**Cargo delivery multirotor drone**

**Who and why**
- We deliver parcels to remote customers, and build and repair our own field equipment. One person at a pad must load, fly and service the drone.

**Goals**
- Carry 4.5 kg in our carton: 276 wide, 240 deep, 138 mm high.
- Take-off mass at most 25 kg, the limit of our operating category.
- Fly for 12 minutes fully loaded, with a fifth of the charge left.
- Rating: 44.4 V, 4.4 kW in a hover.
- Land under control with any one motor stopped.
- Change the carton and energy supply without tools in 3 minutes.
- Keep both in place in a 2 g jolt. The carton must stay aboard if its cover comes open.

**Limits**
- In flight: a 1.6 m square, with rotors turning.
- In our van, stripped with hand tools: 1,100 x 750 x 850 mm.
- Lands on our 1.2 m square pads, up to 200 mm off centre, at 1 m/s fully loaded, without damage.
- Works from -10 to 35 °C, in light rain.

**Volume and cost**
- 20 a year.
- Parts and labour below CAD 30,000 each; first-year tooling below CAD 5,000.

**Maker**
- A small metal and plastics shop with two fitters. It cannot lay up or cure carbon fibre.

# The design

**1. What the brief asks of the lift**

At 25 kg the drone weighs 245 N. With 4.5 kg of payload, 20.5 kg is left for the aircraft. I want twice the weight in thrust for control, so about 500 N. A 2 g jolt puts 88 N on whatever holds the carton. A touchdown at 1.2 m/s, a little over the limit, brings ½ × 25 × 1.2² = 18 J.

**2. Eight rotors on four arms**

Four single rotors cannot hold a heading with one stopped. Eight in a flat ring, with the same 584 mm propellers, need a radius of at least 763 mm and so a square of 1.99 m. Six need 584 mm and still a square of 1.71 m. I put two counter-rotating rotors on each of four arms, 600 mm out. The discs then fill a 1,432 mm square.

The price is some lift lost where one rotor works in the other's wash. I estimate 530 N in all at 2.5 N m per motor, still to be tested.

- Hover: 245 / 530 × 2.5 = 1.16 N m, against 1.3 N m lasting.
- One motor stopped: its partner may have to carry the whole corner, 61 N. Alone it lifts about 78 N at 2.5 N m, so it needs 61 / 78 × 2.5 = 2.0 N m, below its peak but above its lasting 1.3. How long it bears that heat must be worked out before release.

The motors drive the propellers directly. Each turns in two ball bearings.

**3. Carton below, batteries above, one door for both**

Batteries beside the carton would make a lower aircraft. With two 87 mm lanes added to the 308 mm cargo width, the bay would be 482 mm wide inside instead of 354. The hull's corners would then come within about 35 mm of the lower propellers, instead of about 70. So the four packs lie in a row on a shelf above the carton.

One hatch uncovers both. It hinges at its lower edge and needs no prop. The skids run towards the hatch's side, so the 418 mm hatch folds down between them.

A separate 4 mm bar crosses the carton's front and holds it if the hatch opens. At 2 g the spread load bends the bar with 44 × 166 - 44 × 67.5 = 4,330 N mm. On a 45 x 4 section that is 36 MPa, modest for aluminium 6061, which yields at about 240. Phenolic laminate would bear it too, but bow some 20 mm; aluminium bows 3 mm.

Bare, the bay would let the carton slide about 25 mm to the bar and 16 mm to either side, and lift about 40 mm. Foam pads take up this play: 15 mm thick on the side rails, 49 mm under the shelf and 25 mm on the bar. They stay in place when the carton is changed.

**4. Batteries that plug themselves in**

Four packs of 22.2 V and 14 Ah, two in series and two in parallel, give 44.4 V and 1.24 kWh. Packs of 16 Ah would last longer, but add about 0.8 kg to an aircraft that is too heavy as it is. Guides leave 0.5 mm of side play, and each pack slides onto a shrouded plug. A lever turns up in front of it, and a ball plunger keeps the lever there. Loose leads would be cheaper, but can be crossed or forgotten.

**5. Arms that come off for the van**

Folding arms need a hinge that stays free of play under vibration. Mine slide onto a 25 mm spigot, which carries the electrical connector. A dowel sets the angle, two M4 screws draw the faces together, and two wing screws pin the joint.

One arm's peak share is 530 / 4 = 133 N. At the joint, 318 mm inboard, that makes 42 N m. Even without the spigot, each draw screw would see 42 / 0.023 / 2 = 0.9 kN, which an M4 tightened to 2 kN holds.

The tube is a 30 x 40 octagon with a 1.5 mm wall. At its root the stress is about 23 MPa, and three times that, 69 MPa, at the screw hole. Aluminium 6061 yields at about 240 and bears some 95 in lasting vibration, so it is ample. Carbon would be lighter, but we cannot make it, and the price aim speaks against buying it in.

**6. A frame of two plates**

The arm sockets sit between two 2 mm plates of aluminium 7075, 40 mm apart. Upward thrust presses the upper plate together with over 1 kN a socket, so a spacer stands between each two sockets to keep it from buckling. The bay hangs from the lower plate on aluminium rails, and its walls are laminate. Hull and roof carry no flight loads.

**7. Legs that are the springs**

Dampers add mass and service. The legs are 25 x 1.5 mm tubes in 7075, leaning 20 degrees. Bent to their yield, about 500 MPa, over the lower 225 mm, the two store 2 × 6.5 = 13 J, short of the 18 J. Unless the mounts are shown to take the rest, the legs need thicker walls. The skids stand 644 mm apart and are 630 mm long over their caps. Bent stays hold the legs against tipping along the skids.

**8. Processes for twenty a year**

- Roof, hull halves, hatch and side panel: 1.5 mm ASA, thermoformed and routed. Injection tools alone would break the tooling budget. The shapes need draft.
- Frame and leg plates, crossbar, the carton's bar: laser-cut aluminium. Bay and deck panels: routed laminate. Neither needs a tool.
- Sockets, couplings, motor mounts and clamps: milled 6061; the mounts and the legs' clamps are anodised. Spacers, masts and the mounts' spines are turned.
- Tubes, rails and angles: sawn and drilled in jigs. The arms' octagon is not a stock section; its extrusion die is still to be priced.
- Hinges, locks, latches, guides and sills: PA12, printed from powder, with running bores of the hinges drilled.
- Bought: motors, propellers, controllers, batteries, connectors, avionics, foam pads and fasteners.

**9. Wiring**

Plus and minus run side by side, so that their fields cancel at the compasses. They pass through a main switch with a fuse for each battery string to a board between the plates. Four outlets feed the arms. The leads run inside the tubes to the speed controllers, which sit on the arms near their motors, and each controller has its own fuse. The roof's leads hang in a loop, so the roof lifts clear before they are unplugged.

A press of the arming button switches the drone on; a long press cuts the motors. A broken button lead changes nothing, because it must not stop the motors in flight. The price is that the button then cannot stop them on the ground. So each drone is to come with a hand-held transmitter, whose guarded stop cuts them through the backup radio, from outside the propellers' reach. Before release it is to be tried with the propellers off, and how to rule out a stop in flight by mistake has to be worked out.

**10. Order of assembly**

1. Screw switch, sockets and board to the lower plate; close with the upper plate and add the deck.
2. Hang the bay: walls, shelf and floor with their pads, back frame, then the face frame with locks and latches.
3. Build the leg clamps loosely, slide the tubes in, pin them and tighten.
4. Close the hull halves round the legs; add bar and hatch.
5. Plug in the finished arms and draw them tight.
6. Plug in the roof, lower it and fit the upper wing screws.
7. Fit propellers, batteries and carton.

For service, an arm comes off with its motors and controllers after four screws. The upper wing screws also hold the roof, so removing all the arms frees it.

**11. Check against the brief**

- **Take-off mass: missed on present estimate.** The aircraft comes to about 21.7 kg instead of 20.5, mostly through aluminium structure. With a full carton that is 26.2 kg. Within 25 kg it carries 25 - 21.7 = 3.3 kg, so **4.5 kg payload is missed** until the structure is lighter. If 0.27 kg of a 1.95 kg pack of 16 Ah is case, board and sockets, the 14 Ah packs save 4 × (1.95 - 0.27) × 2 / 16 = 0.84 kg, and they still give 1.24 × 0.8 / 4.4, or 13.5 minutes, at 25 kg. Before a release for 4.5 kg, the plates, arms and bay rails must lose the rest, 21.7 - 20.5 = 1.2 kg, their strength be worked out again and the aircraft be weighed.
- **Hover power:** 4.4 kW at 25 kg, by estimate. At 26.2 kg it rises to about 4.7 kW, missed until that 1.2 kg is off. The motors then run at 257 / 530 × 2.5 = 1.21 N m, almost their lasting limit.
- **12 minutes:** to be tested. 1.24 × 0.8 / 4.7 gives 12.7 minutes at 26.2 kg. Packs give less at -10 °C, so their charge there must be measured. This is a short-route aircraft: 30 km at 70 km/h takes 26 minutes, more than the packs hold at hover power.
- **Voltage:** met, 44.4 V.
- **One motor stopped:** to be tested; about 2.1 N m at 26.2 kg.
- **Carton size:** met at nominal size; the opening is 308 x 176 mm, and 150 mm of its height stays free under the open battery levers. Between the pads, 278 x 140 mm is left, and 240.7 mm in depth. How far filled cartons bulge must be measured to settle the pads.
- **Change in 3 minutes:** no tools needed; time to be tested.
- **2 g jolt:** to be tested. The pads leave the carton 278 - 276 = 2 mm of play across, 140 - 138 = 2 mm above and less than 2 mm to the bar. Their hold at 2 g, and the time they add, are to be tested. Keeping it aboard, and the packs in, is to be tested.
- **Flight square:** met, 2 × (424 + 292) = 1,432 mm of 1,600.
- **Van:** met with arms off, about 985 x 630 x 720 mm. The arms, each some 370 x 90 x 130 mm without propellers, fit beside the tail boom. The roof is then loose, and a buckled strap from the drone's kit ties it to the hull.
- **Pad:** missed at the worst heading. Square to the pad, the skids reach 335 mm from the centre and 400 is available; turned 45 degrees, a skid's end reaches 460 and overhangs. So the autopilot lands on the pad's own heading, which is stored with its position. Up to 13 degrees off it, the skids reach 335 × 0.974 + 315 × 0.225 = 397 mm and still fit. Whether it keeps within that in wind is to be tested.
- **1 m/s landing:** to be tested, once the legs' sum is settled. At 26.2 kg it brings 13.1 J, all that their tubes store, and one skid may touch first; there is no damper behind the legs.
- **Temperature and light rain:** to be tested. Foam seals the hatch's sides and top but not its lower edge, and the motors' bells have open vents. If water reaches the docks, that edge needs a seal too.
- **20 a year:** the processes suit it; fitting time is to be tested.
- **Unit cost and tooling:** not costed. Formed shells, tool-free plates, printed fittings and bought drives serve them, but the bought parts, forming moulds and arms' die must be priced before release.
- **Board:** to be tested. Its copper must carry the motors' lasting 8 × 20 = 160 A. Full thrust draws 320 A and must stay brief.

Five things called for above are not yet in the model: the lighter plates, arms and bay rails, the transmitter with its stop, the safeguard against a mistaken stop in flight, the roof's strap and the stored pad headings.

design.py (build123d, millimetres) builds the pieces and their assembly, and ends with product, the parts list, where each made piece names the folder of its shop programs. Its other words: bodies: what moves as one, the first standing still; joins: how the copies of a body hold; joints: a tree, each at 0 in the pose drawn; stops: copies that meet at the end of a range; followers: pushed along until they touch; cables: drawn only; order: each copy with the way it comes from, and how far; show: about six seconds of the product at work; carries: the load of its use; yearly: how many are made in a year; spec: the ratings, loads, sizes and flows of such a product; drives: what moves each axis; tools: tool points with their payload; balances: it walks, flies, swims or balances. Part 1 of 4:

FILE: design.py
import math
from functools import cache

from build123d import *


# ---- Screws and sheet
M3_CLEAR, M3_SINK, M4_CLEAR, TAPPING_CLEAR, TAPPING_PILOT = 3.4, 6.8, 4.5, 3.2, 2.3
PITCH = {3: 0.5, 4: 0.7, 6: 1, 8: 1.25, 22: 1}
THIN = 2
PLATE, BRACE_THICK = 2, 2.5
WALL = 1.5  # of the formed shells
LEAD_IN, CLAMP_PLAY = 0.5, 0.1
PIVOT_BORE, PIN_D, PIN_HOLE = 3.1, 3, 2.98  # a close fit on M3 pivots, and a reamed seat for a pressed dowel
PLUNGER_D, PLUNGER_LENGTH, PLUNGER_GAP, BALL_D, BALL_TRAVEL, DIMPLE = 4, 9, 0.2, 3, 0.8, 0.5  # the detents of latches and locks
PLUNGER_HOLE, PLUNGER_BED = 3.97, 4.1  # a plunger is pressed into aluminium, and bonded into nylon

# ---- Arms and rotors: r runs out along an arm, t across it
ARM_Z, MOTOR_R = 500, 600
ARM_ANGLES = (315, 225, 135, 45)
ARM_NAMES = ("rear left", "front left", "front right", "rear right")
PROP_ANGLES = ((116, 116), (98, 56), (141, 125), (52, 63))  # upper, lower
TUBE_W, TUBE_H, TUBE_CHAMFER, TUBE_EDGE, TUBE_WALL = 30, 40, 8, 2, 1.5
TUBE_FROM, TUBE_TO, GLUE_GAP, PLUG_LENGTH = 316, 570, 0.15, 28
TUBE_SCREW, ROOT_SCREW, WIRE_HOLE_R, WIRE_HOLE_D = 14, 560, 438, 16
LIGHT_FROM, LIGHT_TO, LIGHT_LEAD, LIGHT_HOLE_D = 468, 534, 478, 5
TUBE_HOLES = [(TUBE_SCREW, M3_CLEAR), (LIGHT_LEAD - TUBE_FROM, LIGHT_HOLE_D)]  # in the underside
SOCKET_FROM, SOCKET_NOSE, SOCKET_TO, SOCKET_W, SOCKET_H, SOCKET_WALL = 125, 260, 282, 32, 46, 2.5
SOCKET_SCREWS, SOCKET_SCREW_T, SOCKET_BOSS, SOCKET_THREAD = (131, 196), 11.5, 4, 8
SPIGOT_D, SPIGOT_PLAY, SPIGOT_LENGTH, SPIGOT_GAP, DOWEL_AT, DOWEL_LENGTH, DOWEL_DEPTH = 25, 0.05, 24, 0.5, (10, 14), 16, 7
CONNECTOR_D, CONNECTOR_LENGTH, CONNECTOR_STEP, CONNECTOR_KEY, SET_SCREW = 18, 10, 16, 8, 4
CONNECTOR_PINS, CONNECTOR_PIN_LENGTH = ((-4, -2, 3.5), (4, -2, 3.5), (0, 5, 2.5)), 6
COLLAR_GROWTH, WING_R = 3, 293
EAR_T, EAR_H, EAR_ROOT, SOCKET_EAR, COLLAR_EAR, DRAW_T, DRAW_SINK, DRAW_SINK_D = 27.5, 11, 5.2, 10, 17, 22, 4, 7.6
CLAMP_RS, CLAMP_THICK, CLAMP_T, CLAMP_Z, CLAMP_BOLT_Z, CLAMP_SLIT = (457, 548), 8, 18, 28, 24, 2
ESC_SIZE, ESC_SCREW, ESC_RIB = (66, 38, 19), 20, 18
SEAT_LENGTH, SEAT_WIDTH, SEAT_THICK, SEAT_TOP, SEAT_HOLE = 44, 58, 6, 26, 22
CROSS_THICK, CROSS_STRUT, CROSS_FOOT, CROSS_T, CROSS_BOSS, CROSS_BOSS_LENGTH, CROSS_THREAD = 6, 7, 4, 25, 15, 4, 8
CROSS_Z = SEAT_TOP - SEAT_THICK / 2
SPINE_D, ROOT_BORE, ROOT_NECK = 10, 20, MOTOR_R - SEAT_LENGTH / 2 - CROSS_THICK - TUBE_TO
MOTOR_D, MOTOR_PCD, MOTOR_SHAFT, MOTOR_SLOTS, MOTOR_POLES = 87, 36, 12, 36, 42
BELL_FROM, BELL_TO, BELL_CROWN, MOTOR_TOP = 7, 26, 30, 34
STATOR_D, STATOR_FROM, STATOR_TO, BEARING_D, BEARING_W, BEARING_ZS = 79, 11, 21, 21, 5, (7, 18)
LEAD_BLOCK_T, LEAD_BLOCK_R, LEAD_BLOCK_Z = 31.5, -30, 3.8
PROP_HUB_D, PROP_HUB_H, PROP_BORE, PROP_SCREW, CAP_D, CAP_THICK, CAP_HOLE = 30, 8, 10, 10, 27, 2.5, 4
BLADE = [(8, 11, -11, 0, 7), (22, 11, -12, 2, 6.5), (38, 13, -17, 11, 5.6), (60, 17, -31, 18, 5), (88, 19, -39, 20, 4.5), (135, 18, -34, 15, 3.8),
         (190, 15, -27, 11, 3), (245, 11, -20, 8, 2.4), (278, 7, -16, 7, 1.8), (292, 0, -14, 7, 1.3)]  # radius, leading and trailing edge, angle, thickness

# ---- Centre frame and avionics
PLATE_LOW, PLATE_HIGH = ARM_Z - TUBE_H / 2 - PLATE, ARM_Z + TUBE_H / 2
PLATE_CORNERS = [(235, 36, 10), (186, 70, 20), (172, 130, 10), (130, 156, 20)]
PLATE_WINDOW_X, PLATE_WINDOW_R, LOWER_WINDOW_R, UPPER_WINDOW_R = 128, 34, 56, 85
FRAME_SPACERS = [(-225, 0), (225, 0), (0, -140), (0, 140)]
SPACER_D, SPACER_LENGTH, MAST_LENGTH, SPACER_THREAD = 7, TUBE_H, 90, 8
DECK_SPACERS = [(-165, -62), (-165, 62), (105, -66), (105, 66)]
DECK_Z = PLATE_HIGH + PLATE + SPACER_LENGTH
DECK_TOP = DECK_Z + THIN
BOARD_SIZE, BOARD_CORNER, BOARD_THICK, BOARD_HOLE, BOARD_LIFT, BOARD_TURN = 140, 14, 2, 50, 10, 45
BOARD_Z = PLATE_LOW + PLATE + BOARD_LIFT
BOARD_SCREWS = [(BOARD_HOLE * math.sqrt(2) * x, BOARD_HOLE * math.sqrt(2) * y) for x, y in ((1, 0), (0, 1), (-1, 0), (0, -1))]
BOARD_PLUS, BOARD_MINUS, BOARD_TERMINAL, BOARD_PLUGS, LUG_TURN = (16, 0), (-16, 0), 5.5, ((30, 46), (30, 54)), 15
OUTLET_R, OUTLET_SIZE, OUTLET_PITCH, OUTLET_PIN_R, OUTLET_PIN_D = 75.5, (42, 20.8, 10.1), 10.9, 57, 3.8  # XT90
LUG_THICK, LUG_NECK, LUG_WAY, LUG_BARREL, TERMINAL_WASHER = 2, (0, 13, -8), (0, 1, -1), (11, 14), 1.2
SWITCH_Y, SWITCH_SIZE, SWITCH_SCREW, DRIVER_HOLE = 96, (100, 36, 28), 40, 8
COVER_SOCKETS, COVER_SOCKET_D, COVER_SOCKET_FLAT, COVER_SOCKET_DEPTH, COVER_PLUG_H, PORT_SIZE = [(198, 24), (198, -24)], 22, 10.4, 20, 24, (5, 5, 4)
PILOT_SIZE, DAMPER_H, DAMPERS = (94, 44, 28), 12, [(x, y) for x in (-38, 38) for y in (-15, 15)]
COMPUTER_X, COMPUTER_SIZE, COMPUTER_SCREW = -150, (70, 96, 28), 36
RADIO_X, RADIO_Y, RADIO_SIZE, RADIO_SCREW = 88, 30, (60, 40, 16), 22
MASTS, GNSS_D = [(-88, -52), (-88, 52)], 48

# ---- Bay
BAY_X, BAY_Y, FLOOR_TOP, SHELF_TOP = 177, 124, 135, 326
RAIL, RAIL_UPRIGHT_HOLES, RAIL_CROSS_HOLE, RAIL_END_THREAD = 8, (-160, -87, 0, 87, 160), 100, 9
RAIL_CORNER_HOLES = (144, 154, 164)
RAIL_Y = BAY_Y - RAIL / 2
RAIL_ZS = (FLOOR_TOP - THIN - RAIL / 2, SHELF_TOP - THIN - RAIL / 2, PLATE_LOW - RAIL / 2)
FRAME_X, FRAME_LOW, FRAME_FOOT, CARGO_X, CARGO_TOP = 197, 123, 172, 154, 311
FRAME_Y = -BAY_Y - THIN
CORNER_ZS, CORNER_LENGTH, CORNER_HOLE = (172, 283, 425), 20, 5
SIDE_RAIL, SIDE_RAIL_WALL, SIDE_RAIL_LENGTH = 15, 1.5, 247
CROSSBAR_SIZE, CROSSBAR_END, CROSSBAR_BOLT_X, CROSSBAR_BOLT_ZS = (378, 6, 10), (175, -14, 11), 183, (-8, 5)
PACK_PITCH, PACK_SIZE, PACK_PLAY, PACK_BEVEL = 87, (80.5, 243, 75), 0.2, (5, 10)
PACK_FRONT, PACK_TOP = FRAME_Y - CROSSBAR_SIZE[1] + PACK_PLAY, SHELF_TOP + PACK_SIZE[2]
PACK_XS = [PACK_PITCH * (k - 1.5) for k in range(4)]
GUIDE_SIZE, GUIDE_SCREW, GUIDE_NOSE, GUIDE_YS = (6, 236, 12), 90, 15, (-5, -13, -13, -13, -5)
GUIDE_XS = [PACK_PITCH * (k - 2) for k in range(5)]
PACK_RAIL_Y, PACK_RAIL_SIZE, PACK_PAD, PACK_PAD_GAP = 84, (6, 12), 6, 4.2
PACK_RAIL_Z = PACK_TOP + PACK_PAD_GAP + PACK_RAIL_SIZE[1] / 2
DOCK_Z, DOCK_SIZE, DOCK_PIN, DOCK_POLE, DOCK_SCREW = 364, (52, BAY_Y - PACK_FRONT - PACK_SIZE[1], 24), 10, 6, 20
POLE_LENGTH, SHROUD_LENGTH, SHROUD_WALL, SHROUD_PLAY, DATA_PINS = 9, 11, 1.6, 0.15, [(x, 4) for x in (-3, 0, 3)]
LATCH_XS = [x - 14 for x in PACK_XS]
LATCH_Y, LATCH_THICK, LATCH_REACH, LATCH_FLOOR = FRAME_Y - CROSSBAR_SIZE[1], 8, 35, 5
LATCH_PIN, LATCH_SHOULDER_D, LATCH_BORE, LATCH_PLAY = 7, 4, 4.3, 0.2
STRAP_SHIFT, STRAP_W, STRAP_THICK, STRAP_RISE, STRAP_CURL, STRAP_TURN, STRAP_TAIL = 13, 25, 1, 11, 14, 190, 14
STRAP_TAB, STRAP_CHANNEL = 100, 1.2  # under the pack
LOCK_X, LOCK_Z, LOCK_D, LOCK_SHOULDER, LOCK_LENGTH, LOCK_EAR, LOCK_BASE = 178, 384, 13, 15.5, 21.8, 13, 3
BUTTON_ROWS, LOCK_SLOT, BAR_SLOT_LENGTH = [(0, 15, 3), (1.5, 18, 9), (4, 18, 9), (11, 13, 4)], (21, 11.4), 24  # height, length and width: ramp, head and wing
LOCK_STEM, LOCK_TAIL, LOCK_PLAY, LOCK_WEB, LOCK_WASHER, LOCK_LUG, DETENT_Z, DETENT_TURN = 8.6, 6, 0.3, (4, 6), 0.8, 3, 9, -45
BAR_AXIS, BAR_Z, BAR_W, BAR_THICK, BAR_LOCK_X, BAR_OPEN = (-166, -140.5), 203, 45, 4, 166, 117
BAR_KNUCKLE, BAR_FORK, BAR_LEAF, BAR_START, BAR_SCREWS, BAR_HINGE_SCREW = 5, 25, 2.5, 6, [(22, -7), (22, 7)], 14
LOCKS = [(-LOCK_X, LOCK_Z), (LOCK_X, LOCK_Z), (BAR_LOCK_X, BAR_Z)]
PARCEL_SIZE, PARCEL_X, PARCEL_FRONT = (276, 240, 138), 0, -222
SIDE_PAD, TOP_PAD, TOP_PAD_Y, BAR_PAD = 15, (30, 64, 49), 39, (270, 25, 40)  # foam that takes up the parcel's play
SENSOR_PLATE_W, CAMERA_Y, RANGER_Y, SENSOR_SCREW = 48, 42, 90, 11
SENSOR_WINDOWS, VENT, VENT_HOLE = [(CAMERA_Y, 64, 26), (RANGER_Y, 54, 32)], (205, 32), 30
HATCH_SWITCH = (-60, 424)

# ---- Landing gear: u runs up a leg, v along its skid, w square to both
SKID_X, SKID_Z, SKID_D, SKID_LENGTH, LEG_D, LEG_LEAN = 322, 12.5, 20, 624, 25, 20
LEG_WALL, SKID_WALL = 1.5, 1
FOOT_PIN, TOP_PIN = 26, 308  # cross pins that set a leg's length and square its skid
LEG_FROM, LEG_TO, GEAR_W, GEAR_BOLT = 16, 330, 28, 17
TEE_CLAMPS, BRACE_CLAMP, TOP_CLAMPS = (38, 76), 122, (245, 322)
RING_THICK, RING_WALL, RING_BOLT_U, RING_LUG, RING_FILLET, RING_SLIT, TEE_RING, BRACE_RING = 12, 2.2, 17.5, 22.5, 3.2, 3, 40, 133
BRACE_W, CAP_LENGTH, CAP_END = 9, 20, 3
BRACE_LENGTH = math.hypot(BRACE_RING - GEAR_BOLT, BRACE_CLAMP - RING_BOLT_U)
BLOCK_LENGTH, BLOCK_THICK, BLOCK_BOLT, TOP_BLOCK_X = 26, 10, 8, 202
STAY_CLAMP, STAY_RISE, STAY_SLOPE, STAY_THICK, STAY_BEND_R, STAY_EDGE, STAY_FOOT_W = 225, 13, 50, 2, 2, 5, 24

# ---- Roof
BELT_LOW, BELT_TOP, BELT_FLARE, BELT_EDGE = 476, 528, 15, 7
BELT_PLAN = [(-335, 0), (-322, 42), (-296, 84), (-250, 124), (-190, 152), (-100, 173), (0, 180), (90, 175), (160, 160), (235, 127), (305, 92),
             (374, 68), (480, 50), (560, 38), (595, 30), (613, 17), (619, 0)]
CABIN_PLAN = [(-345, 32), (-260, 82), (-180, 105), (-70, 118), (20, 118), (140, 109), (250, 88), (400, 46)]
CABIN_TOP, CABIN_TAPER, CABIN_EDGE, ROOF_BLEND = 735, 0.65, 5, 5
CREST = [(-342, 495, 62), (-300, 557, 48), (-247, 614, 36), (-180, 670, 28), (-111, 709, 25), (-40, 733, 24)]  # x, z, fall of the crown at y = 125
RIDGE, VALLEY = (-106, 740), (9, 623)
BACK_LINE = [VALLEY, (132, 600), (250, 568), (392, 520)]
FAIRING = [(180, 66, 58, 19), (222, 48, 39, 15), (254, 31, 26, 12), (284, 26, 22, 11), (310, 26, 22, 11)]  # r; half widths at foot, shoulder and top
FAIRING_TOP, FAIRING_SHOULDER, FAIRING_CUT, FAIRING_END, FAIRING_TONGUE, FAIRING_EDGE = ARM_Z + SOCKET_H / 2 + WALL, 515, 269, 305, 20, 5
PANEL_CORNERS = [(378, 59, 3), (577, 27, 3)]
PANEL_SCREWS = [(x, s * y) for x, y in ((388, 50), (480, 35), (568, 21)) for s in (-1, 1)]
PATCH_X, PATCH_SIZE, PATCH_LEAD_X, PATCH_LEAD_D, BUTTON_X, BUTTON_D = 410, (38, 34, 16), 466, 8, 525, 22
STROBE_D, STROBE_FLUTES, STROBE_LEAD_D = 33, 24, 6

# ---- Tub and hatch
TUB_ROWS = [(512, -326, 419, 195, 141, 182), (465, -324, 412, 195, 140, 181), (410, -318, 400, 195, 138, 178), (345, -306, 378, 195, 138, 179),
            (290, -295, 355, 195, 143, 190), (240, -281, 329, 195, 155, 207), (190, -261, 297, 194, 161, 216), (148, -238, 260, 190, 157, 217),
            (118, -213, 228, 180, 143, 203), (100, -190, 203, 160, 108, 152), (82, -163, 177, 132, 54, 76), (63, -128, 145, 100, -6, -6)]  # z, nose, tail, shoulder x and y, crown y
KEEL = [(-339, 505), (-337, 440), (-322, 340), (-298, 240), (-261, 160), (-211, 100), (-168, 66), (-120, 53), (-60, 51), (10, 51), (80, 51), (140, 54), (200, 80),
        (257, 132), (312, 196), (355, 262), (392, 338), (417, 405), (431, 470), (433, 505)]
TRIM_SPANS, TRIM_DEPTH, TRIM_WALL, TRIM_GRIP = ((0.03, 0.23), (0.28, 0.67), (0.79, 0.97)), 5, 1.2, 0.15  # shares of the keel's length
TUB_TOP, NOTCH_FROM, NOTCH_TO, NOTCH_Z, LEG_HOLE_D, LEG_HOLE_FROM, LEG_HOLE_LENGTH = 500, 116, 236, 476.4, 28, 120, 100
OPENING = [(104, 438, 8), (108, 411, 10), (192, 411, 14), (196, 250, 200), (194, 127, 34), (0, 116, 0)]
REBATE, REBATE_DEPTH, KEEL_BLEND = [(120, 466, 12), (124, 428, 10), (212, 427, 26), (216, 250, 300), (206, 140, 24)], 3, 3
ARM_RECESS = [(132, 456, 10), (194, 456, 10), (194, 494, 10), (132, 494, 10)]
BRACKET_W, BRACKET_FROM, BRACKET_FOOT, BRACKET_SCREW_X, BRACKET_SCREW_Z = 124, 138, (36, 146), 52, 490
SILL_W, SILL_EAR, SILL_LEG, SILL_SCREW_X = 14, 4, 16, RAIL_UPRIGHT_HOLES[3]
HATCH_GAP, HATCH_BULGE, HATCH_TILT = 3, 20, 25
HATCH_OUTLINE = [(112, 493, 10), (116, 453, 8), (204, 440, 26), (209, 290, 300), (205, 158, 40), (104, 173, 7), (102, 152, 7)]  # seen along the hatch's draw
EYELET_Y, EYELET_SIZE, EYELET_PEG, EYELET_PEG_D, EYELET_PEG_HOLE = -145, (24, 30, 2), (8.5, 11.5), 2.2, 2.5
EYELET_BACK_HOLE = 2.8  # a coarse clearance on the pegs, which the hatch's drilled holes locate
SEAL_W, SEAL_H, SEAL_X, SEAL_FROM, SEAL_TO, SEAL_TOP = 7, 8, 201, 160, 390, (102, 452)  # the shut hatch squeezes its seals to 6
HINGE_AXIS, HINGE_W, HINGE_KNUCKLE, HINGE_FORK, HINGE_SCREW_X = (-145, 90), 140, 4.5, (25, 35, 60), 48
HINGE_SLOPE, HINGE_SCREW_YS, HINGE_LIP, HINGE_SCREW_SEAT, HATCH_OPEN = 16, (-122, -166), 16, 4, 84
GROUND_PLUG, GROUND_PLUG_D, GROUND_PLUG_SCREW, GASKET = (262, 302), 24, 14, 2  # a gasket of 2.5, as squeezed
ANTENNAS = [(266, 244, -1, (0, 0, -1)), (-272, 252, 1, (0, 0, -1)), (268, 258, 1, (1, 0, 0.3))]  # x, z, side, the way that the whip points
ANTENNA_HOLE, ANTENNA_STEM, ANTENNA_BEND, ANTENNA_WHIP = 6.5, 26, 62, 112

UP, DOWN, NEAR, FAR, AFT, FORE = (0, 0, 1), (0, 0, -1), (0, -1, 0), (0, 1, 0), (1, 0, 0), (-1, 0, 0)
ON_FLOOR = (Align.CENTER, Align.CENTER, Align.MIN)
HANGING = (Align.CENTER, Align.CENTER, Align.MAX)
SIDES = (1, -1)


# ================================================================ Shapes that many pieces use

def facing(point, way, x_way=None):
    """A place with its Z along the way."""
    return Plane(point, x_dir=x_way, z_dir=way).location


def rounded(corners):
    """A face through corners (x, y, radius)."""
    points, runs = [Vector(c[0], c[1]) for c in corners], []
    for k, (corner, point) in enumerate(zip(corners, points)):
        back, on = (points[k - 1] - point).normalized(), (points[(k + 1) % len(points)] - point).normalized()
        half, radius = math.radians(back.get_angle(on)) / 2, corner[2]
        run = radius / math.tan(half)
        runs.append((point + back * run, point + (back + on).normalized() * (radius / math.sin(half) - radius), point + on * run) if radius else (point,))
    lines = [Edge.make_line(a[-1], b[0]) for a, b in zip(runs, runs[1:] + runs[:1])]
    face = Face(Wire(lines + [Edge.make_three_point_arc(*run) for run in runs if len(run) == 3]))
    return face if face.normal_at().Z > 0 else -face


def left_and_right(half):
    return half + [(-x, y, r) for x, y, r in half[::-1] if x]


def above_and_below(half):
    return half + [(x, -y, r) for x, y, r in half[::-1] if y]


def four_ways(quarter):
    return above_and_below(left_and_right(quarter))


def octagon_corners(grow=0):
    """The arm tube's section, grown all round."""
    cut = TUBE_CHAMFER + grow * (2 - math.sqrt(2))
    w, h, edge = TUBE_W / 2 + grow, TUBE_H / 2 + grow, max(TUBE_EDGE + grow, 1)
    return four_ways([(w, h - cut, edge), (w - cut, h, edge)])


def octagon(grow=0):
    return rounded(octagon_corners(grow))


def rod(start, way, d, length):
    return Solid.make_cylinder(d / 2, length, Plane(start, z_dir=way))


def turned(profile):
    """A body of revolution about Z through (radius, z)."""
    return Solid.revolve(Face(Wire.make_polygon([(r, 0, z) for r, z in profile])), 360, Axis.Z)


def curve(points):
    return Edge.make_spline([Vector(p) for p in points], parameters=list(range(len(points))))


def skin(rows):
    """A smooth face, lofted through rows of points."""
    return Shell.make_loft([Wire([curve(row)]) for row in rows]).face()


def parallel(face, lift, us=(0, 1), vs=(0, 1), steps=(44, 36)):
    """The face moved along its normals; lift is a distance, or gives one for each point."""
    def moved(u, v):
        point = face.position_at(u, v)
        return point + face.normal_at(u, v) * (lift(point) if callable(lift) else lift)
    share = lambda span, k, count: span[0] + (span[1] - span[0]) * k / count
    return skin([[moved(share(us, i, steps[0]), share(vs, k, steps[1])) for i in range(steps[0] + 1)] for k in range(steps[1] + 1)])


def meets(face, start, way):
    """Where a line from outside first meets the face, and the outward normal there."""
    point, normal = min(face.find_intersection_points(Axis(start, way)), key=lambda hit: hit[0].dot(Vector(way)))
    return point, normal * -math.copysign(1, normal.dot(Vector(way)))


def blended(a, b, radius):
    """Two bodies as one, with a round in the crease between them; the underside stays sharp."""
    both = a.fuse(b).solid()
    floor = both.bounding_box(optimal=False).min.Z + 1
    return both.fillet(radius, [e for e in both.edges() if e.center().Z > floor and all(s.shell().distance_to(e @ t) < 0.01 for s in (b, a) for t in (0.3, 0.7))])


def far_side(vector):
    return Vector(vector.X, -vector.Y, vector.Z)


def ease(value, start, end):
    t = min(max((value - start) / (end - start), 0), 1)
    return t * t * (3 - 2 * t)


# ================================================================ Standard parts

def shank(d, length):
    return [(0, -length), (0.38 * d, -length), (d / 2, 0.12 * d - length), (d / 2, 0)]


def with_socket(body, across_flats, top, depth):
    with BuildPart() as screw:
        add(body)
        with BuildSketch(Plane.XY.offset(top)):
            RegularPolygon(across_flats / 2, 6, major_radius=False)
        extrude(amount=-depth, mode=Mode.SUBTRACT)
    return screw.part


@cache
def make_button_screw(d, length):
    head = [(0.95 * d, 0), (0.95 * d, 0.08 * d), (0.86 * d, 0.22 * d), (0.42 * d, 0.54 * d), (0, 0.54 * d)]
    return with_socket(turned(shank(d, length) + head), {3: 2, 4: 2.5, 5: 3}[d], 0.54 * d, 0.35 * d)


@cache
def make_cap_screw(d, length):
    r = {3: 2.75, 4: 3.5}[d]
    return with_socket(turned(shank(d, length) + [(r, 0), (r, 0.9 * d), (r - 0.1 * d, d), (0, d)]), {3: 2.5, 4: 3}[d], d, 0.55 * d)


@cache
def make_countersunk_screw(length):
    return with_socket(turned(shank(3, length)[:3] + [(1.5, -1.86), (3.36, 0), (0, 0)]), 2, 0, 1.1)


def make_set_screw(length):
    return with_socket(turned(shank(3, length) + [(0, 0)]), 1.5, 0, 2)


def make_shoulder_screw():
    r, shoulder = LATCH_SHOULDER_D / 2, LATCH_FLOOR + LATCH_PLAY
    return with_socket(turned(shank(3, shoulder + 5)[:3] + [(1.5, -shoulder), (r, -shoulder), (r, 0), (3.5, 0), (3.5, 2.5), (3.1, 2.9), (0, 2.9)]), 2, 2.9, 2)


@cache
def make_tapping_screw(length):
    with BuildPart() as screw:
        add(turned([(0, -length), (0.3, -length), (1.45, 2.3 - length), (1.45, 0), (2.75, 0), (2.75, 1.4), (1.8, 2.4), (0, 2.4)]))
        with BuildSketch(Plane.XY.offset(2.4)):
            Rectangle(3, 0.7)
            Rectangle(0.7, 3)
        extrude(amount=-1.3, mode=Mode.SUBTRACT)
    return screw.part


def hexagon_nut(d, across_flats, height, insert=0):
    with BuildPart() as nut:
        with BuildSketch():
            RegularPolygon(across_flats / 2, 6, major_radius=False)
        extrude(amount=height)
        if insert:
            with Locations((0, 0, height)):
                Cone(0.47 * across_flats, 0.4 * across_flats, insert, align=ON_FLOOR)
        Hole(d / 2)
    return nut.part


@cache
def make_lock_nut(d):
    return hexagon_nut(d, *{3: (5.5, 2.4, 1.6), 5: (8, 4.7, 1.5)}[d])


@cache
def make_thin_nut(d):
    return hexagon_nut(d, {6: 10, 8: 13}[d], d / 2)


def make_ring(outside, bore, height):
    with BuildPart() as ring:
        Cylinder(outside / 2, height, align=ON_FLOOR)
        Hole(bore / 2)
    return ring.part


def make_pin(d, length):
    with BuildPart() as pin:
        Cylinder(d / 2, length, align=ON_FLOOR)
        chamfer(pin.edges().filter_by(GeomType.CIRCLE), min(d / 10, 0.3))
    return pin.part


def make_spring_pin(length):
    with BuildPart() as pin:
        add(make_pin(PIN_D + 0.04, length))  # as its hole squeezes it
        Hole(0.9)
    return pin.part


def make_plunger():
    """The body of a ball plunger; its mouth is at z = 0."""
    with BuildPart() as body:
        Cylinder(PLUNGER_D / 2, PLUNGER_LENGTH, align=HANGING)
        chamfer(body.edges().filter_by(GeomType.CIRCLE), 0.2)
        Hole(BALL_D / 2 + 0.03, BALL_D + 0.5)
    return body.part


def make_detent_ball():
    """The plunger's ball, as it sits in a dimple."""
    with BuildPart() as ball:
        with Locations((0, 0, PLUNGER_GAP + DIMPLE - BALL_D / 2)):
            Sphere(BALL_D / 2)
    return ball.part


def make_wing_screw(length):
    with BuildPart() as screw:
        add(turned(shank(4, length) + [(4, 0), (4, 7), (0, 7)]))
        with BuildSketch(Plane.XY.offset(1.5)):
            add(rounded(four_ways([(12, 1.6, 1), (3, 2.8, 0)])))
        extrude(amount=5)
    return with_socket(screw.part, 3, 7, 2.5)


def make_grommet(hole, bore, grip):
    lip = hole / 2 + 1.5
    return turned([(bore / 2, 1), (lip, 1), (lip, 0), (hole / 2, 0), (hole / 2, -grip), (lip, -grip), (lip, -grip - 1), (bore / 2, -grip - 1)])


# ================================================================ Arm

def joint_face():
    """The section of nose and collar where they meet, with an ear on each side for a draw screw."""
    side, top = octagon_corners(COLLAR_GROWTH)[:2]
    return rounded(four_ways([(EAR_T, EAR_H / 2, 3), (side[0], EAR_H / 2, EAR_ROOT), side, top]))


def socket_plan(end):
    """The fork and the ears, seen from above."""
    back, nose = SOCKET_FROM - SOCKET_TO, SOCKET_NOSE - SOCKET_TO
    inside, boss = SOCKET_W / 2 - SOCKET_WALL, SOCKET_SCREW_T - SOCKET_BOSS
    first, second = (r - SOCKET_TO for r in SOCKET_SCREWS)
    return rounded(above_and_below([(end, EAR_T + 1, 0), (-SOCKET_EAR, EAR_T + 1, 0), (-SOCKET_EAR, SOCKET_W / 2, EAR_ROOT), (back, SOCKET_W / 2, 1), (back, boss, 1), (first + 4, boss, 3),
                                    (first + 12, inside, 6), (second - 12, inside, 6), (second - 4, boss, 3), (second + 4, boss, 3), (second + 12, inside, 6), (nose, inside, 6)]))


def make_arm_socket():
    """A fork between the centre plates, with a nose and the spigot that the arm slides onto. The origin is the middle of the joint's face."""
    back, nose, r = SOCKET_FROM - SOCKET_TO, SOCKET_NOSE - SOCKET_TO, (SPIGOT_D - SPIGOT_PLAY) / 2
    with BuildPart() as socket:
        with BuildSketch(Plane.YZ):
            add(joint_face())
        extrude(amount=nose)
        with BuildSketch(Plane.YZ.offset(nose)):
            Rectangle(SOCKET_W, TUBE_H)
        extrude(amount=back - nose)
        with BuildSketch():
            add(socket_plan(1))
        extrude(amount=SOCKET_H, both=True, mode=Mode.INTERSECT)
        add(turned([(0, 0), (r, 0), (r, SPIGOT_LENGTH - 1), (r - 1, SPIGOT_LENGTH), (0, SPIGOT_LENGTH)]).rotate(Axis.Y, 90))
        add([rod((SPIGOT_LENGTH, 0, 0), FORE, CONNECTOR_D, CONNECTOR_LENGTH), rod((nose - 1, 0, 0), AFT, CONNECTOR_STEP, SPIGOT_LENGTH - nose)], mode=Mode.SUBTRACT)
        add([rod((WING_R - SOCKET_TO, 0, -SPIGOT_D), UP, M4_CLEAR, 2 * SPIGOT_D), rod((SPIGOT_LENGTH - CONNECTOR_LENGTH / 2, 0, 0), DOWN, 3, SPIGOT_D)], mode=Mode.SUBTRACT)
        add([rod((0, s * DRAW_T, 0), FORE, 4, SOCKET_EAR + 1) for s in SIDES] + [rod((0, *DOWEL_AT), FORE, PIVOT_BORE, DOWEL_LENGTH - DOWEL_DEPTH + 1)], mode=Mode.SUBTRACT)
        add([rod((x - SOCKET_TO, y * SOCKET_SCREW_T, z * TUBE_H / 2), (0, 0, -z), 3, SOCKET_THREAD) for x in SOCKET_SCREWS for y in SIDES for z in SIDES], mode=Mode.SUBTRACT)
    return socket.part


def make_arm_coupling():
    """The bright collar and its octagonal plug. Two screws through the ears draw it against the socket's nose, and a dowel clocks it. Z runs out along the arm."""
    collar = TUBE_FROM - SOCKET_TO
    with BuildPart() as coupling:
        with BuildSketch():
            add(joint_face())
        extrude(amount=COLLAR_EAR)
        with BuildSketch(Plane.XY.offset(COLLAR_EAR)):
            add(octagon(COLLAR_GROWTH))
        extrude(amount=collar - COLLAR_EAR)
        with BuildSketch(Plane.XY.offset(collar)):
            add(octagon(-TUBE_WALL - GLUE_GAP))
        extrude(amount=PLUG_LENGTH)
        chamfer(coupling.faces().sort_by(Axis.Z)[-1].edges(), LEAD_IN)
        Hole(CONNECTOR_STEP / 2)
        add(turned([(0, 0), (SPIGOT_D / 2 + LEAD_IN, 0), (SPIGOT_D / 2, LEAD_IN), (SPIGOT_D / 2, SPIGOT_LENGTH + SPIGOT_GAP), (CONNECTOR_D / 2, SPIGOT_LENGTH + SPIGOT_GAP),
                    (CONNECTOR_D / 2, SPIGOT_LENGTH + CONNECTOR_LENGTH), (0, SPIGOT_LENGTH + CONNECTOR_LENGTH)]), mode=Mode.SUBTRACT)
        with Locations((0, 0, collar + PLUG_LENGTH)):
            Hole(ROOT_BORE / 2, PLUG_LENGTH - COLLAR_GROWTH)
        with Locations(*[(s * DRAW_T, 0, COLLAR_EAR) for s in SIDES]):
            CounterBoreHole(M4_CLEAR / 2, DRAW_SINK_D / 2, DRAW_SINK)
        add([rod((0, -SOCKET_H, WING_R - SOCKET_TO), FAR, 4, 2 * SOCKET_H), rod((*DOWEL_AT, 0), UP, PIN_HOLE, DOWEL_DEPTH + 1.5)], mode=Mode.SUBTRACT)
        add([rod((0, 0, z), NEAR, 3, TUBE_H) for z in (SPIGOT_LENGTH + CONNECTOR_LENGTH / 2, collar + TUBE_SCREW)], mode=Mode.SUBTRACT)
    return coupling.part


def make_arm_tube():
    length = TUBE_TO - TUBE_FROM
    with BuildPart() as tube:
        with BuildSketch(Plane.YZ):
            add(octagon())
            add(octagon(-TUBE_WALL), mode=Mode.SUBTRACT)
        extrude(amount=length)
        add(rod((WIRE_HOLE_R - TUBE_FROM, -TUBE_W, 0), FAR, WIRE_HOLE_D, 2 * TUBE_W), mode=Mode.SUBTRACT)
        add([rod((x, 0, 0), DOWN, d, TUBE_H) for x, d in TUBE_HOLES], mode=Mode.SUBTRACT)
        add(rod((ROOT_SCREW - TUBE_FROM, 0, 0), FAR, M3_CLEAR, TUBE_W), mode=Mode.SUBTRACT)
    return tube.part


def connector_half(way):
    """An insert that stands on a shoulder; a set screw in the pocket at its side keys it and holds it in."""
    with BuildPart() as half:
        add(rod((0, 0, 0), (0, 0, way), CONNECTOR_D - 0.1, CONNECTOR_LENGTH))
        chamfer(half.edges().filter_by(GeomType.CIRCLE), 0.3)
        add(rod((0, -CONNECTOR_KEY, way * CONNECTOR_LENGTH / 2), NEAR, 3.05, 2), mode=Mode.SUBTRACT)
    return half.part


def make_arm_plug():
    with BuildPart() as plug:
        add(connector_half(1))
        with Locations(Rot(180, 0, 0)):
            add([make_pin(d, CONNECTOR_PIN_LENGTH + 1).translate((x, -y, -1)) for x, y, d in CONNECTOR_PINS])
    return plug.part


def make_arm_receptacle():
    with BuildPart() as receptacle:
        add(connector_half(-1))
        for x, y, d in CONNECTOR_PINS:
            with Locations((x, y)):
                CounterSinkHole(d / 2 + 0.05, d / 2 + LEAD_IN, CONNECTOR_PIN_LENGTH + 1, 90)
    return receptacle.part


def lead_in(ring):
    """The edges at both mouths of a ring's bore."""
    faces = ring.faces().sort_by(Axis.Z)
    return [edge for face in (faces[0], faces[-1]) for edge in face.inner_wires()[0].edges()]


def make_arm_clamp():
    """A slit collar round the arm tube; the lower bolt draws it shut."""
    with BuildPart() as clamp:
        with BuildSketch():
            RectangleRounded(2 * CLAMP_T, 2 * CLAMP_Z, 1)
            add(octagon(CLAMP_PLAY), mode=Mode.SUBTRACT)
        extrude(amount=CLAMP_THICK / 2, both=True)
        chamfer(lead_in(clamp), LEAD_IN)
        Box(CLAMP_SLIT, 2 * CLAMP_Z, CLAMP_THICK, align=(Align.CENTER, Align.MAX, Align.CENTER), mode=Mode.SUBTRACT)
        add([rod((-CLAMP_T, s * CLAMP_BOLT_Z, 0), AFT, M3_CLEAR, 2 * CLAMP_T) for s in SIDES], mode=Mode.SUBTRACT)
    return clamp.part


def make_controller_plate():
    half = (CLAMP_RS[1] - CLAMP_RS[0]) / 2
    with BuildPart() as plate:
        with BuildSketch():
            add(rounded(four_ways([(half + 5, CLAMP_Z + 1, 4), (half - 6, CLAMP_Z + 1, 4), (half - 14, 20, 6)])))
            with GridLocations(2 * half, 2 * CLAMP_BOLT_Z, 2, 2):
                Circle(M3_CLEAR / 2, mode=Mode.SUBTRACT)
            with Locations(*[(s * ESC_SCREW, 0) for s in SIDES]):
                Circle(M3_CLEAR / 2, mode=Mode.SUBTRACT)
            RectangleRounded(24, 22, 5, mode=Mode.SUBTRACT)
        extrude(amount=THIN)
    return plate.part


def make_speed_controller():
    length, width, height = ESC_SIZE
    with BuildPart() as case:
        with BuildSketch():
            RectangleRounded(length, width, 3)
            with GridLocations(2 * ESC_RIB, 0, 2, 1):
                RectangleRounded(6, width + 4, 1.5)
        extrude(amount=height)
        with BuildSketch(Plane.XY.offset(height)):  # a field of pin fins
            RectangleRounded(length - 4, width - 4, 1)
            with GridLocations(7.5, 3.6, 8, 9):
                Rectangle(5, 1.6, mode=Mode.SUBTRACT)
        extrude(amount=-4, mode=Mode.SUBTRACT)
        add([rod((s * ESC_SCREW, 0, 0), UP, 3, 6) for s in SIDES], mode=Mode.SUBTRACT)
    return case.part


def make_arm_light():
    with BuildPart() as light:
        Box(LIGHT_TO - LIGHT_FROM, 10, 2, align=ON_FLOOR)
        with Locations((0, 0, 2)):
            with GridLocations(14, 0, 4, 1):
                Box(5, 5, 1.5, align=ON_FLOOR)
    return light.part


def cross_outline():
    """An X with a round foot at the end of each strut."""
    with BuildSketch() as cross:
        for s in SIDES:
            Rectangle(2 * math.hypot(CROSS_T, CROSS_Z), CROSS_STRUT, rotation=s * math.degrees(math.atan2(CROSS_Z, CROSS_T)))
        fillet(cross.vertices().sort_by_distance((0, 0, 0))[:4], 12)
        with GridLocations(2 * CROSS_T, 2 * CROSS_Z, 2, 2):
            Circle(CROSS_FOOT - 0.4)
    return cross.sketch


def cross_feet():
    return [(x * CROSS_T, y * CROSS_Z) for x in SIDES for y in SIDES]


def make_mount_root():
    """The inner cross, with the plug that goes into the tube. The origin is at the tube's end; Z runs out along the arm."""
    with BuildPart() as root:
        with BuildSketch():
            add(octagon(-TUBE_WALL - GLUE_GAP))
        extrude(amount=-PLUG_LENGTH)
        chamfer(root.faces().sort_by(Axis.Z)[0].edges(), LEAD_IN)
        with BuildSketch():
            add(octagon())
        extrude(amount=ROOT_NECK)
        with BuildSketch(Plane.XY.offset(ROOT_NECK)) as plate:
            add(cross_outline())
            add(octagon())
            fillet([v for v in plate.vertices() if abs(v.X) < CROSS_T - 6 and octagon().distance_to(v) < 0.01 and cross_outline().distance_to(v) < 0.01], 3.2)
            with Locations(*cross_feet()):
                Circle(M3_CLEAR / 2, mode=Mode.SUBTRACT)
        extrude(amount=CROSS_THICK)
        add(rod((0, 0, -PLUG_LENGTH), UP, ROOT_BORE, PLUG_LENGTH), mode=Mode.SUBTRACT)
        Hole(2)
        add(rod((0, 0, ROOT_SCREW - TUBE_TO), AFT, 3, TUBE_W), mode=Mode.SUBTRACT)
    return root.part


def make_mount_cross():
    with BuildPart() as cross:
        with BuildSketch():
            add(cross_outline())
            with Locations(*cross_feet()):
                Circle(M3_CLEAR / 2, mode=Mode.SUBTRACT)
        extrude(amount=CROSS_THICK)
        with BuildSketch(Plane.XY.offset(CROSS_THICK)):
            RectangleRounded(CROSS_BOSS, CROSS_BOSS, 3)
        extrude(amount=CROSS_BOSS_LENGTH)
        Hole(M4_CLEAR / 2)
    return cross.part


def make_mount_spine():
    with BuildPart() as spine:
        Cylinder(SPINE_D / 2, SEAT_LENGTH, align=ON_FLOOR)
        chamfer(spine.edges().filter_by(GeomType.CIRCLE), LEAD_IN)
        Hole(M4_CLEAR / 2)
    return spine.part


def motor_screws():
    return [(x * MOTOR_PCD / 2 / math.sqrt(2), y * MOTOR_PCD / 2 / math.sqrt(2)) for x in SIDES for y in SIDES]


def make_motor_seat():
    x, y = SEAT_LENGTH / 2, SEAT_WIDTH / 2
    with BuildPart() as seat:
        with BuildSketch():
            add(rounded(four_ways([(x - 4, y - 13, 4), (x, y - 9, 2), (x, y, 0.5)])))
            Circle(SEAT_HOLE / 2, mode=Mode.SUBTRACT)
            with Locations(*motor_screws()):
                Circle(M4_CLEAR / 2, mode=Mode.SUBTRACT)
        extrude(amount=-SEAT_THICK)
        add([rod((a * x, b * CROSS_T, -SEAT_THICK / 2), (-a, 0, 0), 3, CROSS_THREAD) for a in SIDES for b in SIDES], mode=Mode.SUBTRACT)
    return seat.part


def make_motor_base():
    """Foot, dust flange, bearing tube and the moulding where the phase leads enter."""
    seat, shoulder = BEARING_D / 2, MOTOR_SHAFT / 2 + 3
    low, high = BEARING_ZS
    with BuildPart() as base:
        add(turned([(seat, 0), (22, 0), (22, 4.5), (MOTOR_D / 2 - 1, 5), (MOTOR_D / 2 - 1, 6.2), (23, 6.2), (23, 8), (13, 8), (13, high + BEARING_W), (seat, high + BEARING_W),
                    (seat, high), (shoulder, high), (shoulder, low + BEARING_W), (seat, low + BEARING_W)]))
        with BuildSketch(Plane.XY.offset(LEAD_BLOCK_Z - 2)):
            Polygon((LEAD_BLOCK_R, LEAD_BLOCK_T - 5.5), (LEAD_BLOCK_R + 18, 15), (-4, LEAD_BLOCK_T + 5.5), (LEAD_BLOCK_R, LEAD_BLOCK_T + 5.5), align=None)
        extrude(amount=4, dir=UP)
        add([rod((x, y, 0), UP, 4, 7) for x, y in motor_screws()], mode=Mode.SUBTRACT)
    return base.part


def make_motor_stator():
    """The laminated core on its spokes, with a coil on each tooth."""
    with BuildPart() as stator:
        with BuildSketch(Plane.XY.offset(STATOR_FROM)):
            Circle(29)
            with PolarLocations(STATOR_D / 2 - 6, MOTOR_SLOTS):
                Rectangle(11.8, 4.2)
            with PolarLocations(20, 6):
                Circle(5, mode=Mode.SUBTRACT)
            Circle(13, mode=Mode.SUBTRACT)
        extrude(amount=STATOR_TO - STATOR_FROM)
    return stator.part


def make_motor_bell():
    """Bell, magnets, shaft and propeller seat."""
    r, shaft = MOTOR_D / 2, MOTOR_SHAFT / 2 - 0.02
    with BuildPart() as bell:
        add(turned([(0, 5), (shaft + 1.4, 5), (shaft + 1.4, BEARING_ZS[0] - 0.1), (shaft, BEARING_ZS[0] - 0.1), (shaft, BEARING_ZS[1] + BEARING_W + 0.1), (shaft + 1.4, BEARING_ZS[1] + BEARING_W + 0.1),
                    (shaft + 1.4, BELL_TO - 1), (18, BELL_TO - 1), (18, BELL_CROWN - 2), (r - 1.8, BELL_TO - 1.5), (r - 1.8, BELL_FROM), (r, BELL_FROM), (r, BELL_TO - 1), (r - 1, BELL_TO),
                    (PROP_HUB_D / 2, BELL_CROWN), (PROP_HUB_D / 2, MOTOR_TOP), (PROP_BORE / 2 - 0.03, MOTOR_TOP), (PROP_BORE / 2 - 0.03, MOTOR_TOP + 4), (PROP_BORE / 2 - 0.6, MOTOR_TOP + 4.6), (0, MOTOR_TOP + 4.6)]))
        with BuildSketch(Plane.XY.offset(STATOR_FROM)):
            with PolarLocations(r - 2.5, MOTOR_POLES):
                Rectangle(2, 4.8)
        extrude(amount=STATOR_TO - STATOR_FROM)
        with BuildSketch(Plane.XY.offset(BELL_TO)):  # vents round the hub
            with PolarLocations(20, 10):
                SlotOverall(9, 3, rotation=90)
        extrude(amount=BELL_CROWN - BELL_TO, mode=Mode.SUBTRACT)
        add([rod((s * PROP_SCREW, 0, MOTOR_TOP), DOWN, 3, 7) for s in SIDES], mode=Mode.SUBTRACT)
    return bell.part


def blade_section(r, lead, trail, angle, thick):
    chord = lead - trail
    lift = lambda share, side: thick * (0.25 * math.sin(math.pi * share) * angle / 20 + side * 1.3 * math.sqrt(share) * (1 - share) + side * 0.03 * share)
    edge = lambda side: [Vector(r, lead - chord * share, lift(share, side)).rotate(Axis.X, angle) for share in (0.04, 0.15, 0.35, 0.6, 0.82, 1)]
    points = edge(1)[::-1] + [Vector(r, lead, 0).rotate(Axis.X, angle)] + edge(-1)
    return Wire([curve(points), Edge.make_line(points[-1], points[0])])


@cache
def make_left_propeller():
    """Turns anticlockwise, seen from above."""
    blade = Solid.make_loft([blade_section(*row) for row in BLADE])
    with BuildPart() as propeller:
        Cylinder(PROP_HUB_D / 2, PROP_HUB_H, rotation=(0, 0, 90))
        add([blade, blade.rotate(Axis.Z, 180)])
        Hole(PROP_BORE / 2)
        with GridLocations(2 * PROP_SCREW, 0, 2, 1):
            Hole(1.55)
    return propeller.part


def make_right_propeller():
    return mirror(make_left_propeller(), Plane.XZ)


def make_propeller_cap():
    with BuildPart() as cap:
        Cylinder(CAP_D / 2, CAP_THICK, align=ON_FLOOR)
        chamfer(cap.edges().sort_by(Axis.Z)[-1], LEAD_IN)
        Hole(CAP_HOLE / 2)
        with GridLocations(2 * PROP_SCREW, 0, 2, 1):
            Hole(M3_CLEAR / 2)
    return cap.part


# ================================================================ Centre frame and avionics

def socket_screws():
    return [tuple(Vector(r, s * SOCKET_SCREW_T).rotate(Axis.Z, angle))[:2] for angle in ARM_ANGLES for r in SOCKET_SCREWS for s in SIDES]


HANGER_SCREWS = [(x, s * RAIL_Y) for x in RAIL_UPRIGHT_HOLES if x for s in SIDES]
LEG_HANGERS = [(a * TOP_BLOCK_X, b * BLOCK_BOLT) for a in SIDES for b in SIDES]
BRACKET_FEET = [(a * BRACKET_FOOT[0], b * BRACKET_FOOT[1]) for b in SIDES for a in SIDES]
SWITCH_SCREWS = [(s * SWITCH_SCREW, SWITCH_Y) for s in SIDES]


def centre_plate(window, holes):
    with BuildPart() as plate:
        with BuildSketch():
            add(rounded(four_ways(PLATE_CORNERS)))
            Circle(window, mode=Mode.SUBTRACT)
            with GridLocations(2 * PLATE_WINDOW_X, 0, 2, 1):
                Circle(PLATE_WINDOW_R, mode=Mode.SUBTRACT)
            with Locations(*socket_screws(), *FRAME_SPACERS, *holes):
                Circle(M3_CLEAR / 2, mode=Mode.SUBTRACT)
        extrude(amount=PLATE)
    return plate.part


def make_lower_plate():
    return centre_plate(LOWER_WINDOW_R, HANGER_SCREWS + LEG_HANGERS + BOARD_SCREWS + SWITCH_SCREWS + BRACKET_FEET)


def keyed_circle(grow=0):
    """The section of a panel socket's body, with the flat that keeps it from turning."""
    with BuildSketch() as section:
        Circle(COVER_SOCKET_D / 2 + grow)
        split(bisect_by=Plane.YZ.offset(COVER_SOCKET_FLAT + grow), keep=Keep.BOTTOM)
    return section.sketch


def make_upper_plate():
    """The arms' moments press it together, with 1.1 kN a socket at full thrust."""
    with BuildPart() as plate:
        add(centre_plate(UPPER_WINDOW_R, DECK_SPACERS))
        with BuildSketch():
            with Locations(*SWITCH_SCREWS):  # a driver reaches the main switch's screws through these
                Circle(DRIVER_HOLE / 2)
            with Locations(*COVER_SOCKETS):
                add(keyed_circle(0.15))
        extrude(amount=PLATE, mode=Mode.SUBTRACT)
    return plate.part


def make_cover_socket():
    """The panel socket that the lead of the roof or of the ground plug is plugged into."""
    with BuildPart() as socket:
        extrude(keyed_circle(), amount=COVER_SOCKET_DEPTH, dir=DOWN)
        Cylinder(COVER_SOCKET_D / 2 + 2.5, PLATE, align=ON_FLOOR)
        with Locations((0, 0, PLATE)):
            CounterSinkHole(7.05, 7.05 + LEAD_IN, 9, 90)
    return socket.part


def make_cover_plug():
    r = COVER_SOCKET_D / 2
    return turned([(0, -8), (6.5, -8), (7, -7.5), (7, 0), (r + 1, 0), (r + 1, 9), (r - 1, 10), (r - 1, COVER_PLUG_H - 2), (r - 3, COVER_PLUG_H), (0, COVER_PLUG_H)])


def spacer(length):
    """A pillar, tapped M3 at both ends."""
    with BuildPart() as pillar:
        Cylinder(SPACER_D / 2, length, align=ON_FLOOR)
        chamfer(pillar.edges().filter_by(GeomType.CIRCLE), LEAD_IN)
        add([rod((0, 0, 0), UP, 3, SPACER_THREAD), rod((0, 0, length), DOWN, 3, SPACER_THREAD)], mode=Mode.SUBTRACT)
    return pillar.part


def make_spacer():
    return spacer(SPACER_LENGTH)


def make_board_spacer():
    return hexagon_nut(3, 5.5, BOARD_LIFT)


def make_antenna_mast():
    return spacer(MAST_LENGTH)


COMPUTER_SCREWS = [(COMPUTER_X, s * COMPUTER_SCREW) for s in SIDES]
RADIO_SCREWS = [(RADIO_X + a * RADIO_SCREW, b * RADIO_Y) for b in SIDES for a in SIDES]


def make_deck():
    with BuildPart() as deck:
        with BuildSketch():
            add(rounded(above_and_below([(124, 76, 10), (-176, 72, 10), (-194, 50, 10)])))
            with Locations((-8, 48), (-8, -48)):
                SlotOverall(116, 26, mode=Mode.SUBTRACT)
            with Locations((-101, 0)):
                SlotOverall(48, 16, rotation=90, mode=Mode.SUBTRACT)
            with Locations((RADIO_X + 14, 0)):
                SlotOverall(32, 16, mode=Mode.SUBTRACT)
            with Locations((COMPUTER_X, 0)):
                Circle(24, mode=Mode.SUBTRACT)
            with Locations(*DECK_SPACERS, *DAMPERS, *MASTS, *COMPUTER_SCREWS, *RADIO_SCREWS):
                Circle(M3_CLEAR / 2, mode=Mode.SUBTRACT)
        extrude(amount=THIN)
    return deck.part


def board_outline():
    half = BOARD_SIZE / 2
    return four_ways([(half, half - BOARD_CORNER, 0), (half - BOARD_CORNER, half, 0)])


def make_distribution_board():
    with BuildPart() as board:
        with BuildSketch():
            add(rounded(board_outline()))
            with GridLocations(2 * BOARD_HOLE, 2 * BOARD_HOLE, 2, 2):
                Circle(1.6, mode=Mode.SUBTRACT)
            with PolarLocations(OUTLET_PIN_R, len(ARM_ANGLES)):
                with GridLocations(0, OUTLET_PITCH, 1, 2):
                    Circle(OUTLET_PIN_D / 2, mode=Mode.SUBTRACT)
            with Locations(*[Vector(p).rotate(Axis.Z, -BOARD_TURN) for p in (BOARD_PLUS, BOARD_MINUS)]):
                Circle(BOARD_TERMINAL / 2, mode=Mode.SUBTRACT)
        extrude(amount=BOARD_THICK)
    return board.part


def make_arm_outlet():
    """An XT90 socket with its plug in; the bevelled side is the key."""
    length, width, height = OUTLET_SIZE
    with BuildPart() as outlet:
        with BuildSketch(Plane.YZ):
            Polygon((-width / 2, 0), (width / 2 - 2.5, 0), (width / 2, 2.5), (width / 2, height - 2.5), (width / 2 - 2.5, height), (-width / 2, height), align=None)
        extrude(amount=length / 2, both=True)
    return outlet.part

def make_terminal_lug():
    """A 45 degree tubular lug; its palm lies under z = 0."""
    with BuildPart() as lug:
        with BuildSketch():
            Circle(6)
            Rectangle(10, 7, align=(Align.CENTER, Align.MIN))
            Circle(BOARD_TERMINAL / 2, mode=Mode.SUBTRACT)
        extrude(amount=-LUG_THICK)
        with BuildSketch(Plane.YZ):
            Polygon((6.5, 0), (6.5, -LUG_THICK), (11, -11), (16, -6), (7, 0), align=None)
        extrude(amount=3.5, both=True)
        add(rod(LUG_NECK, LUG_WAY, *LUG_BARREL))
    return lug.part


def cased_unit(size, screws, fins=0, ports=()):
    """A cased module that stands on z = 0, tapped M3 from below. Each port is a keyed socket with its lead's plug in it."""
    with BuildPart() as unit:
        with BuildSketch():
            RectangleRounded(size[0], size[1], 3)
        extrude(amount=size[2])
        chamfer(unit.faces().sort_by(Axis.Z)[-1].edges(), 1)
        if fins:
            with Locations((0, 0, size[2])):
                with GridLocations(6, 0, fins, 1):
                    Box(3, size[1] - 12, 5, align=HANGING, mode=Mode.SUBTRACT)
        for point, way in ports:
            with Locations(facing(point, way)):
                Box(*PORT_SIZE, align=ON_FLOOR)
        add([rod((x, y, 0), UP, 3, 7) for x, y in screws], mode=Mode.SUBTRACT)
    return unit.part


def ports_of(size, **ports):
    """Place and way of each port, from the way that its face looks, and where on that face it lies."""
    def place(way, a, b):
        return {0: (way[0] * size[0] / 2, a, b), 1: (a, way[1] * size[1] / 2, b), 2: (a, b, size[2])}[[abs(c) for c in way].index(1)]
    return {name: (place(*port), port[0]) for name, port in ports.items()}


SWITCH_TAPS, COMPUTER_TAPS = [(s * SWITCH_SCREW, 0) for s in SIDES], [(0, s * COMPUTER_SCREW) for s in SIDES]
RADIO_TAPS, SENSOR_TAPS, DOCK_TAPS = ([(s * x, 0) for s in SIDES] for x in (RADIO_SCREW, SENSOR_SCREW, DOCK_SCREW))
SWITCH_PORTS = ports_of(SWITCH_SIZE, pilot=(AFT, 0, 8), button=(AFT, -9, 14))
PILOT_PORTS = ports_of(PILOT_SIZE, supply_a=(FAR, -10, 11), supply_b=(NEAR, 10, 11), lights=(NEAR, -22, 11), computer=(FORE, -8, 11), hatch=(FORE, -15, 11),
                       radio=(AFT, -15, 21), ranger=(AFT, -5.5, 11), battery=(AFT, 0, 11), roof=(AFT, 5.5, 11), mast_1=(UP, -34, -13), mast_2=(UP, -34, 13),
                       arm_1=(NEAR, 36, 11), arm_2=(NEAR, -36, 11), arm_3=(FAR, -36, 11), arm_4=(FAR, 36, 11))
COMPUTER_PORTS = ports_of(COMPUTER_SIZE, supply=(AFT, -34, 7), pilot=(AFT, -8, 23), camera=(AFT, 8, 14), modem=(AFT, 34, 7), aerial=(FORE, 20, 14))
RADIO_PORTS = ports_of(RADIO_SIZE, computer=(FORE, 4, 7), pilot=(UP, -20, 15), aerial=(AFT, 0, 9))


def make_main_switch():
    return cased_unit(SWITCH_SIZE, SWITCH_TAPS, 9, SWITCH_PORTS.values())


def make_autopilot():
    with BuildPart() as pilot:
        add(cased_unit(PILOT_SIZE, DAMPERS, 0, PILOT_PORTS.values()))
        with Locations((0, 0, PILOT_SIZE[2])):
            Box(38, 38, 10, align=ON_FLOOR)
    return pilot.part


def make_damper():
    """A soft silicone ball. On four of them the autopilot swings at 30 Hz, half the rotors' speed in a hover."""
    with BuildPart() as damper:
        with BuildSketch(Plane.XZ):
            with BuildLine():
                Polyline((4, DAMPER_H - 1), (4, DAMPER_H), (1.5, DAMPER_H), (1.5, DAMPER_H + 5), (0, DAMPER_H + 5), (0, 5), (1.5, 5), (1.5, 0), (4, 0), (4, 1))
                ThreePointArc((4, 1), (7, DAMPER_H / 2), (4, DAMPER_H - 1))
            make_face()
        revolve(axis=Axis.Z)
    return damper.part


def make_computer():
    return cased_unit(COMPUTER_SIZE, COMPUTER_TAPS, 9, COMPUTER_PORTS.values())


def make_radio():
    return cased_unit(RADIO_SIZE, RADIO_TAPS, 3, RADIO_PORTS.values())


def make_satellite_antenna():
    r = GNSS_D / 2
    return turned([(0, -6), (1.5, -6), (1.5, 0), (r, 0), (r, 7), (r - 5, 12), (0, 14)])


# ================================================================ Bay

def make_bay_rail():
    with BuildPart() as rail:
        Box(2 * BAY_X, RAIL, RAIL)
        with Locations(*[(x, 0) for x in RAIL_UPRIGHT_HOLES]):
            Hole(1.5)
        add([rod((s * x, -RAIL, 0), FAR, 3, 2 * RAIL) for s in SIDES for x in (RAIL_CROSS_HOLE, *RAIL_CORNER_HOLES)], mode=Mode.SUBTRACT)
        add([rod((s * BAY_X, 0, 0), (-s, 0, 0), 3, RAIL_END_THREAD) for s in SIDES], mode=Mode.SUBTRACT)
    return rail.part


def make_corner_block():
    with BuildPart() as block:
        Box(RAIL, RAIL, CORNER_LENGTH)
        add([rod((0, -RAIL, s * CORNER_HOLE), FAR, 3, 2 * RAIL) for s in SIDES] + [rod((-RAIL, 0, 0), AFT, 3, 2 * RAIL)], mode=Mode.SUBTRACT)
    return block.part


RAILS = [(s * RAIL_Y, z) for z in RAIL_ZS for s in SIDES]
CENTRE_RAILS = [(0, RAIL_ZS[1]), (0, RAIL_ZS[0])]
STAY_SCREWS, WALL_SCREWS = RAILS[:2], RAILS[2:] + [(-RAIL_Y, z) for z in CORNER_ZS] + CENTRE_RAILS[1:] + [(PACK_RAIL_Y, PACK_RAIL_Z)]


def make_bay_wall():
    """Drawn with the bay's y and z as X and Y."""
    low = RAIL_ZS[0] - RAIL / 2 - 1
    with BuildPart() as wall:
        with BuildSketch():
            add(rounded([(-BAY_Y, low, 2), (BAY_Y, low, 2), (BAY_Y, PLATE_LOW, 0), (-BAY_Y, PLATE_LOW, 0)]))
            with Locations(*[(-BAY_Y, LOCK_Z + s * LOCK_EAR) for s in SIDES]):  # room for a lock's nuts; the edge between them backs the lock
                RectangleRounded(14, 10, 3, mode=Mode.SUBTRACT)
            with Locations((0, 441)):
                RectangleRounded(196, 38, 16, mode=Mode.SUBTRACT)
            with Locations((0, 368)):
                RectangleRounded(180, 44, 16, mode=Mode.SUBTRACT)
            with Locations((62, 222)):
                RectangleRounded(80, 130, 16, mode=Mode.SUBTRACT)
            with Locations(*STAY_SCREWS, *WALL_SCREWS, CENTRE_RAILS[0]):
                Circle(M3_CLEAR / 2, mode=Mode.SUBTRACT)
        extrude(amount=THIN)
    return wall.part
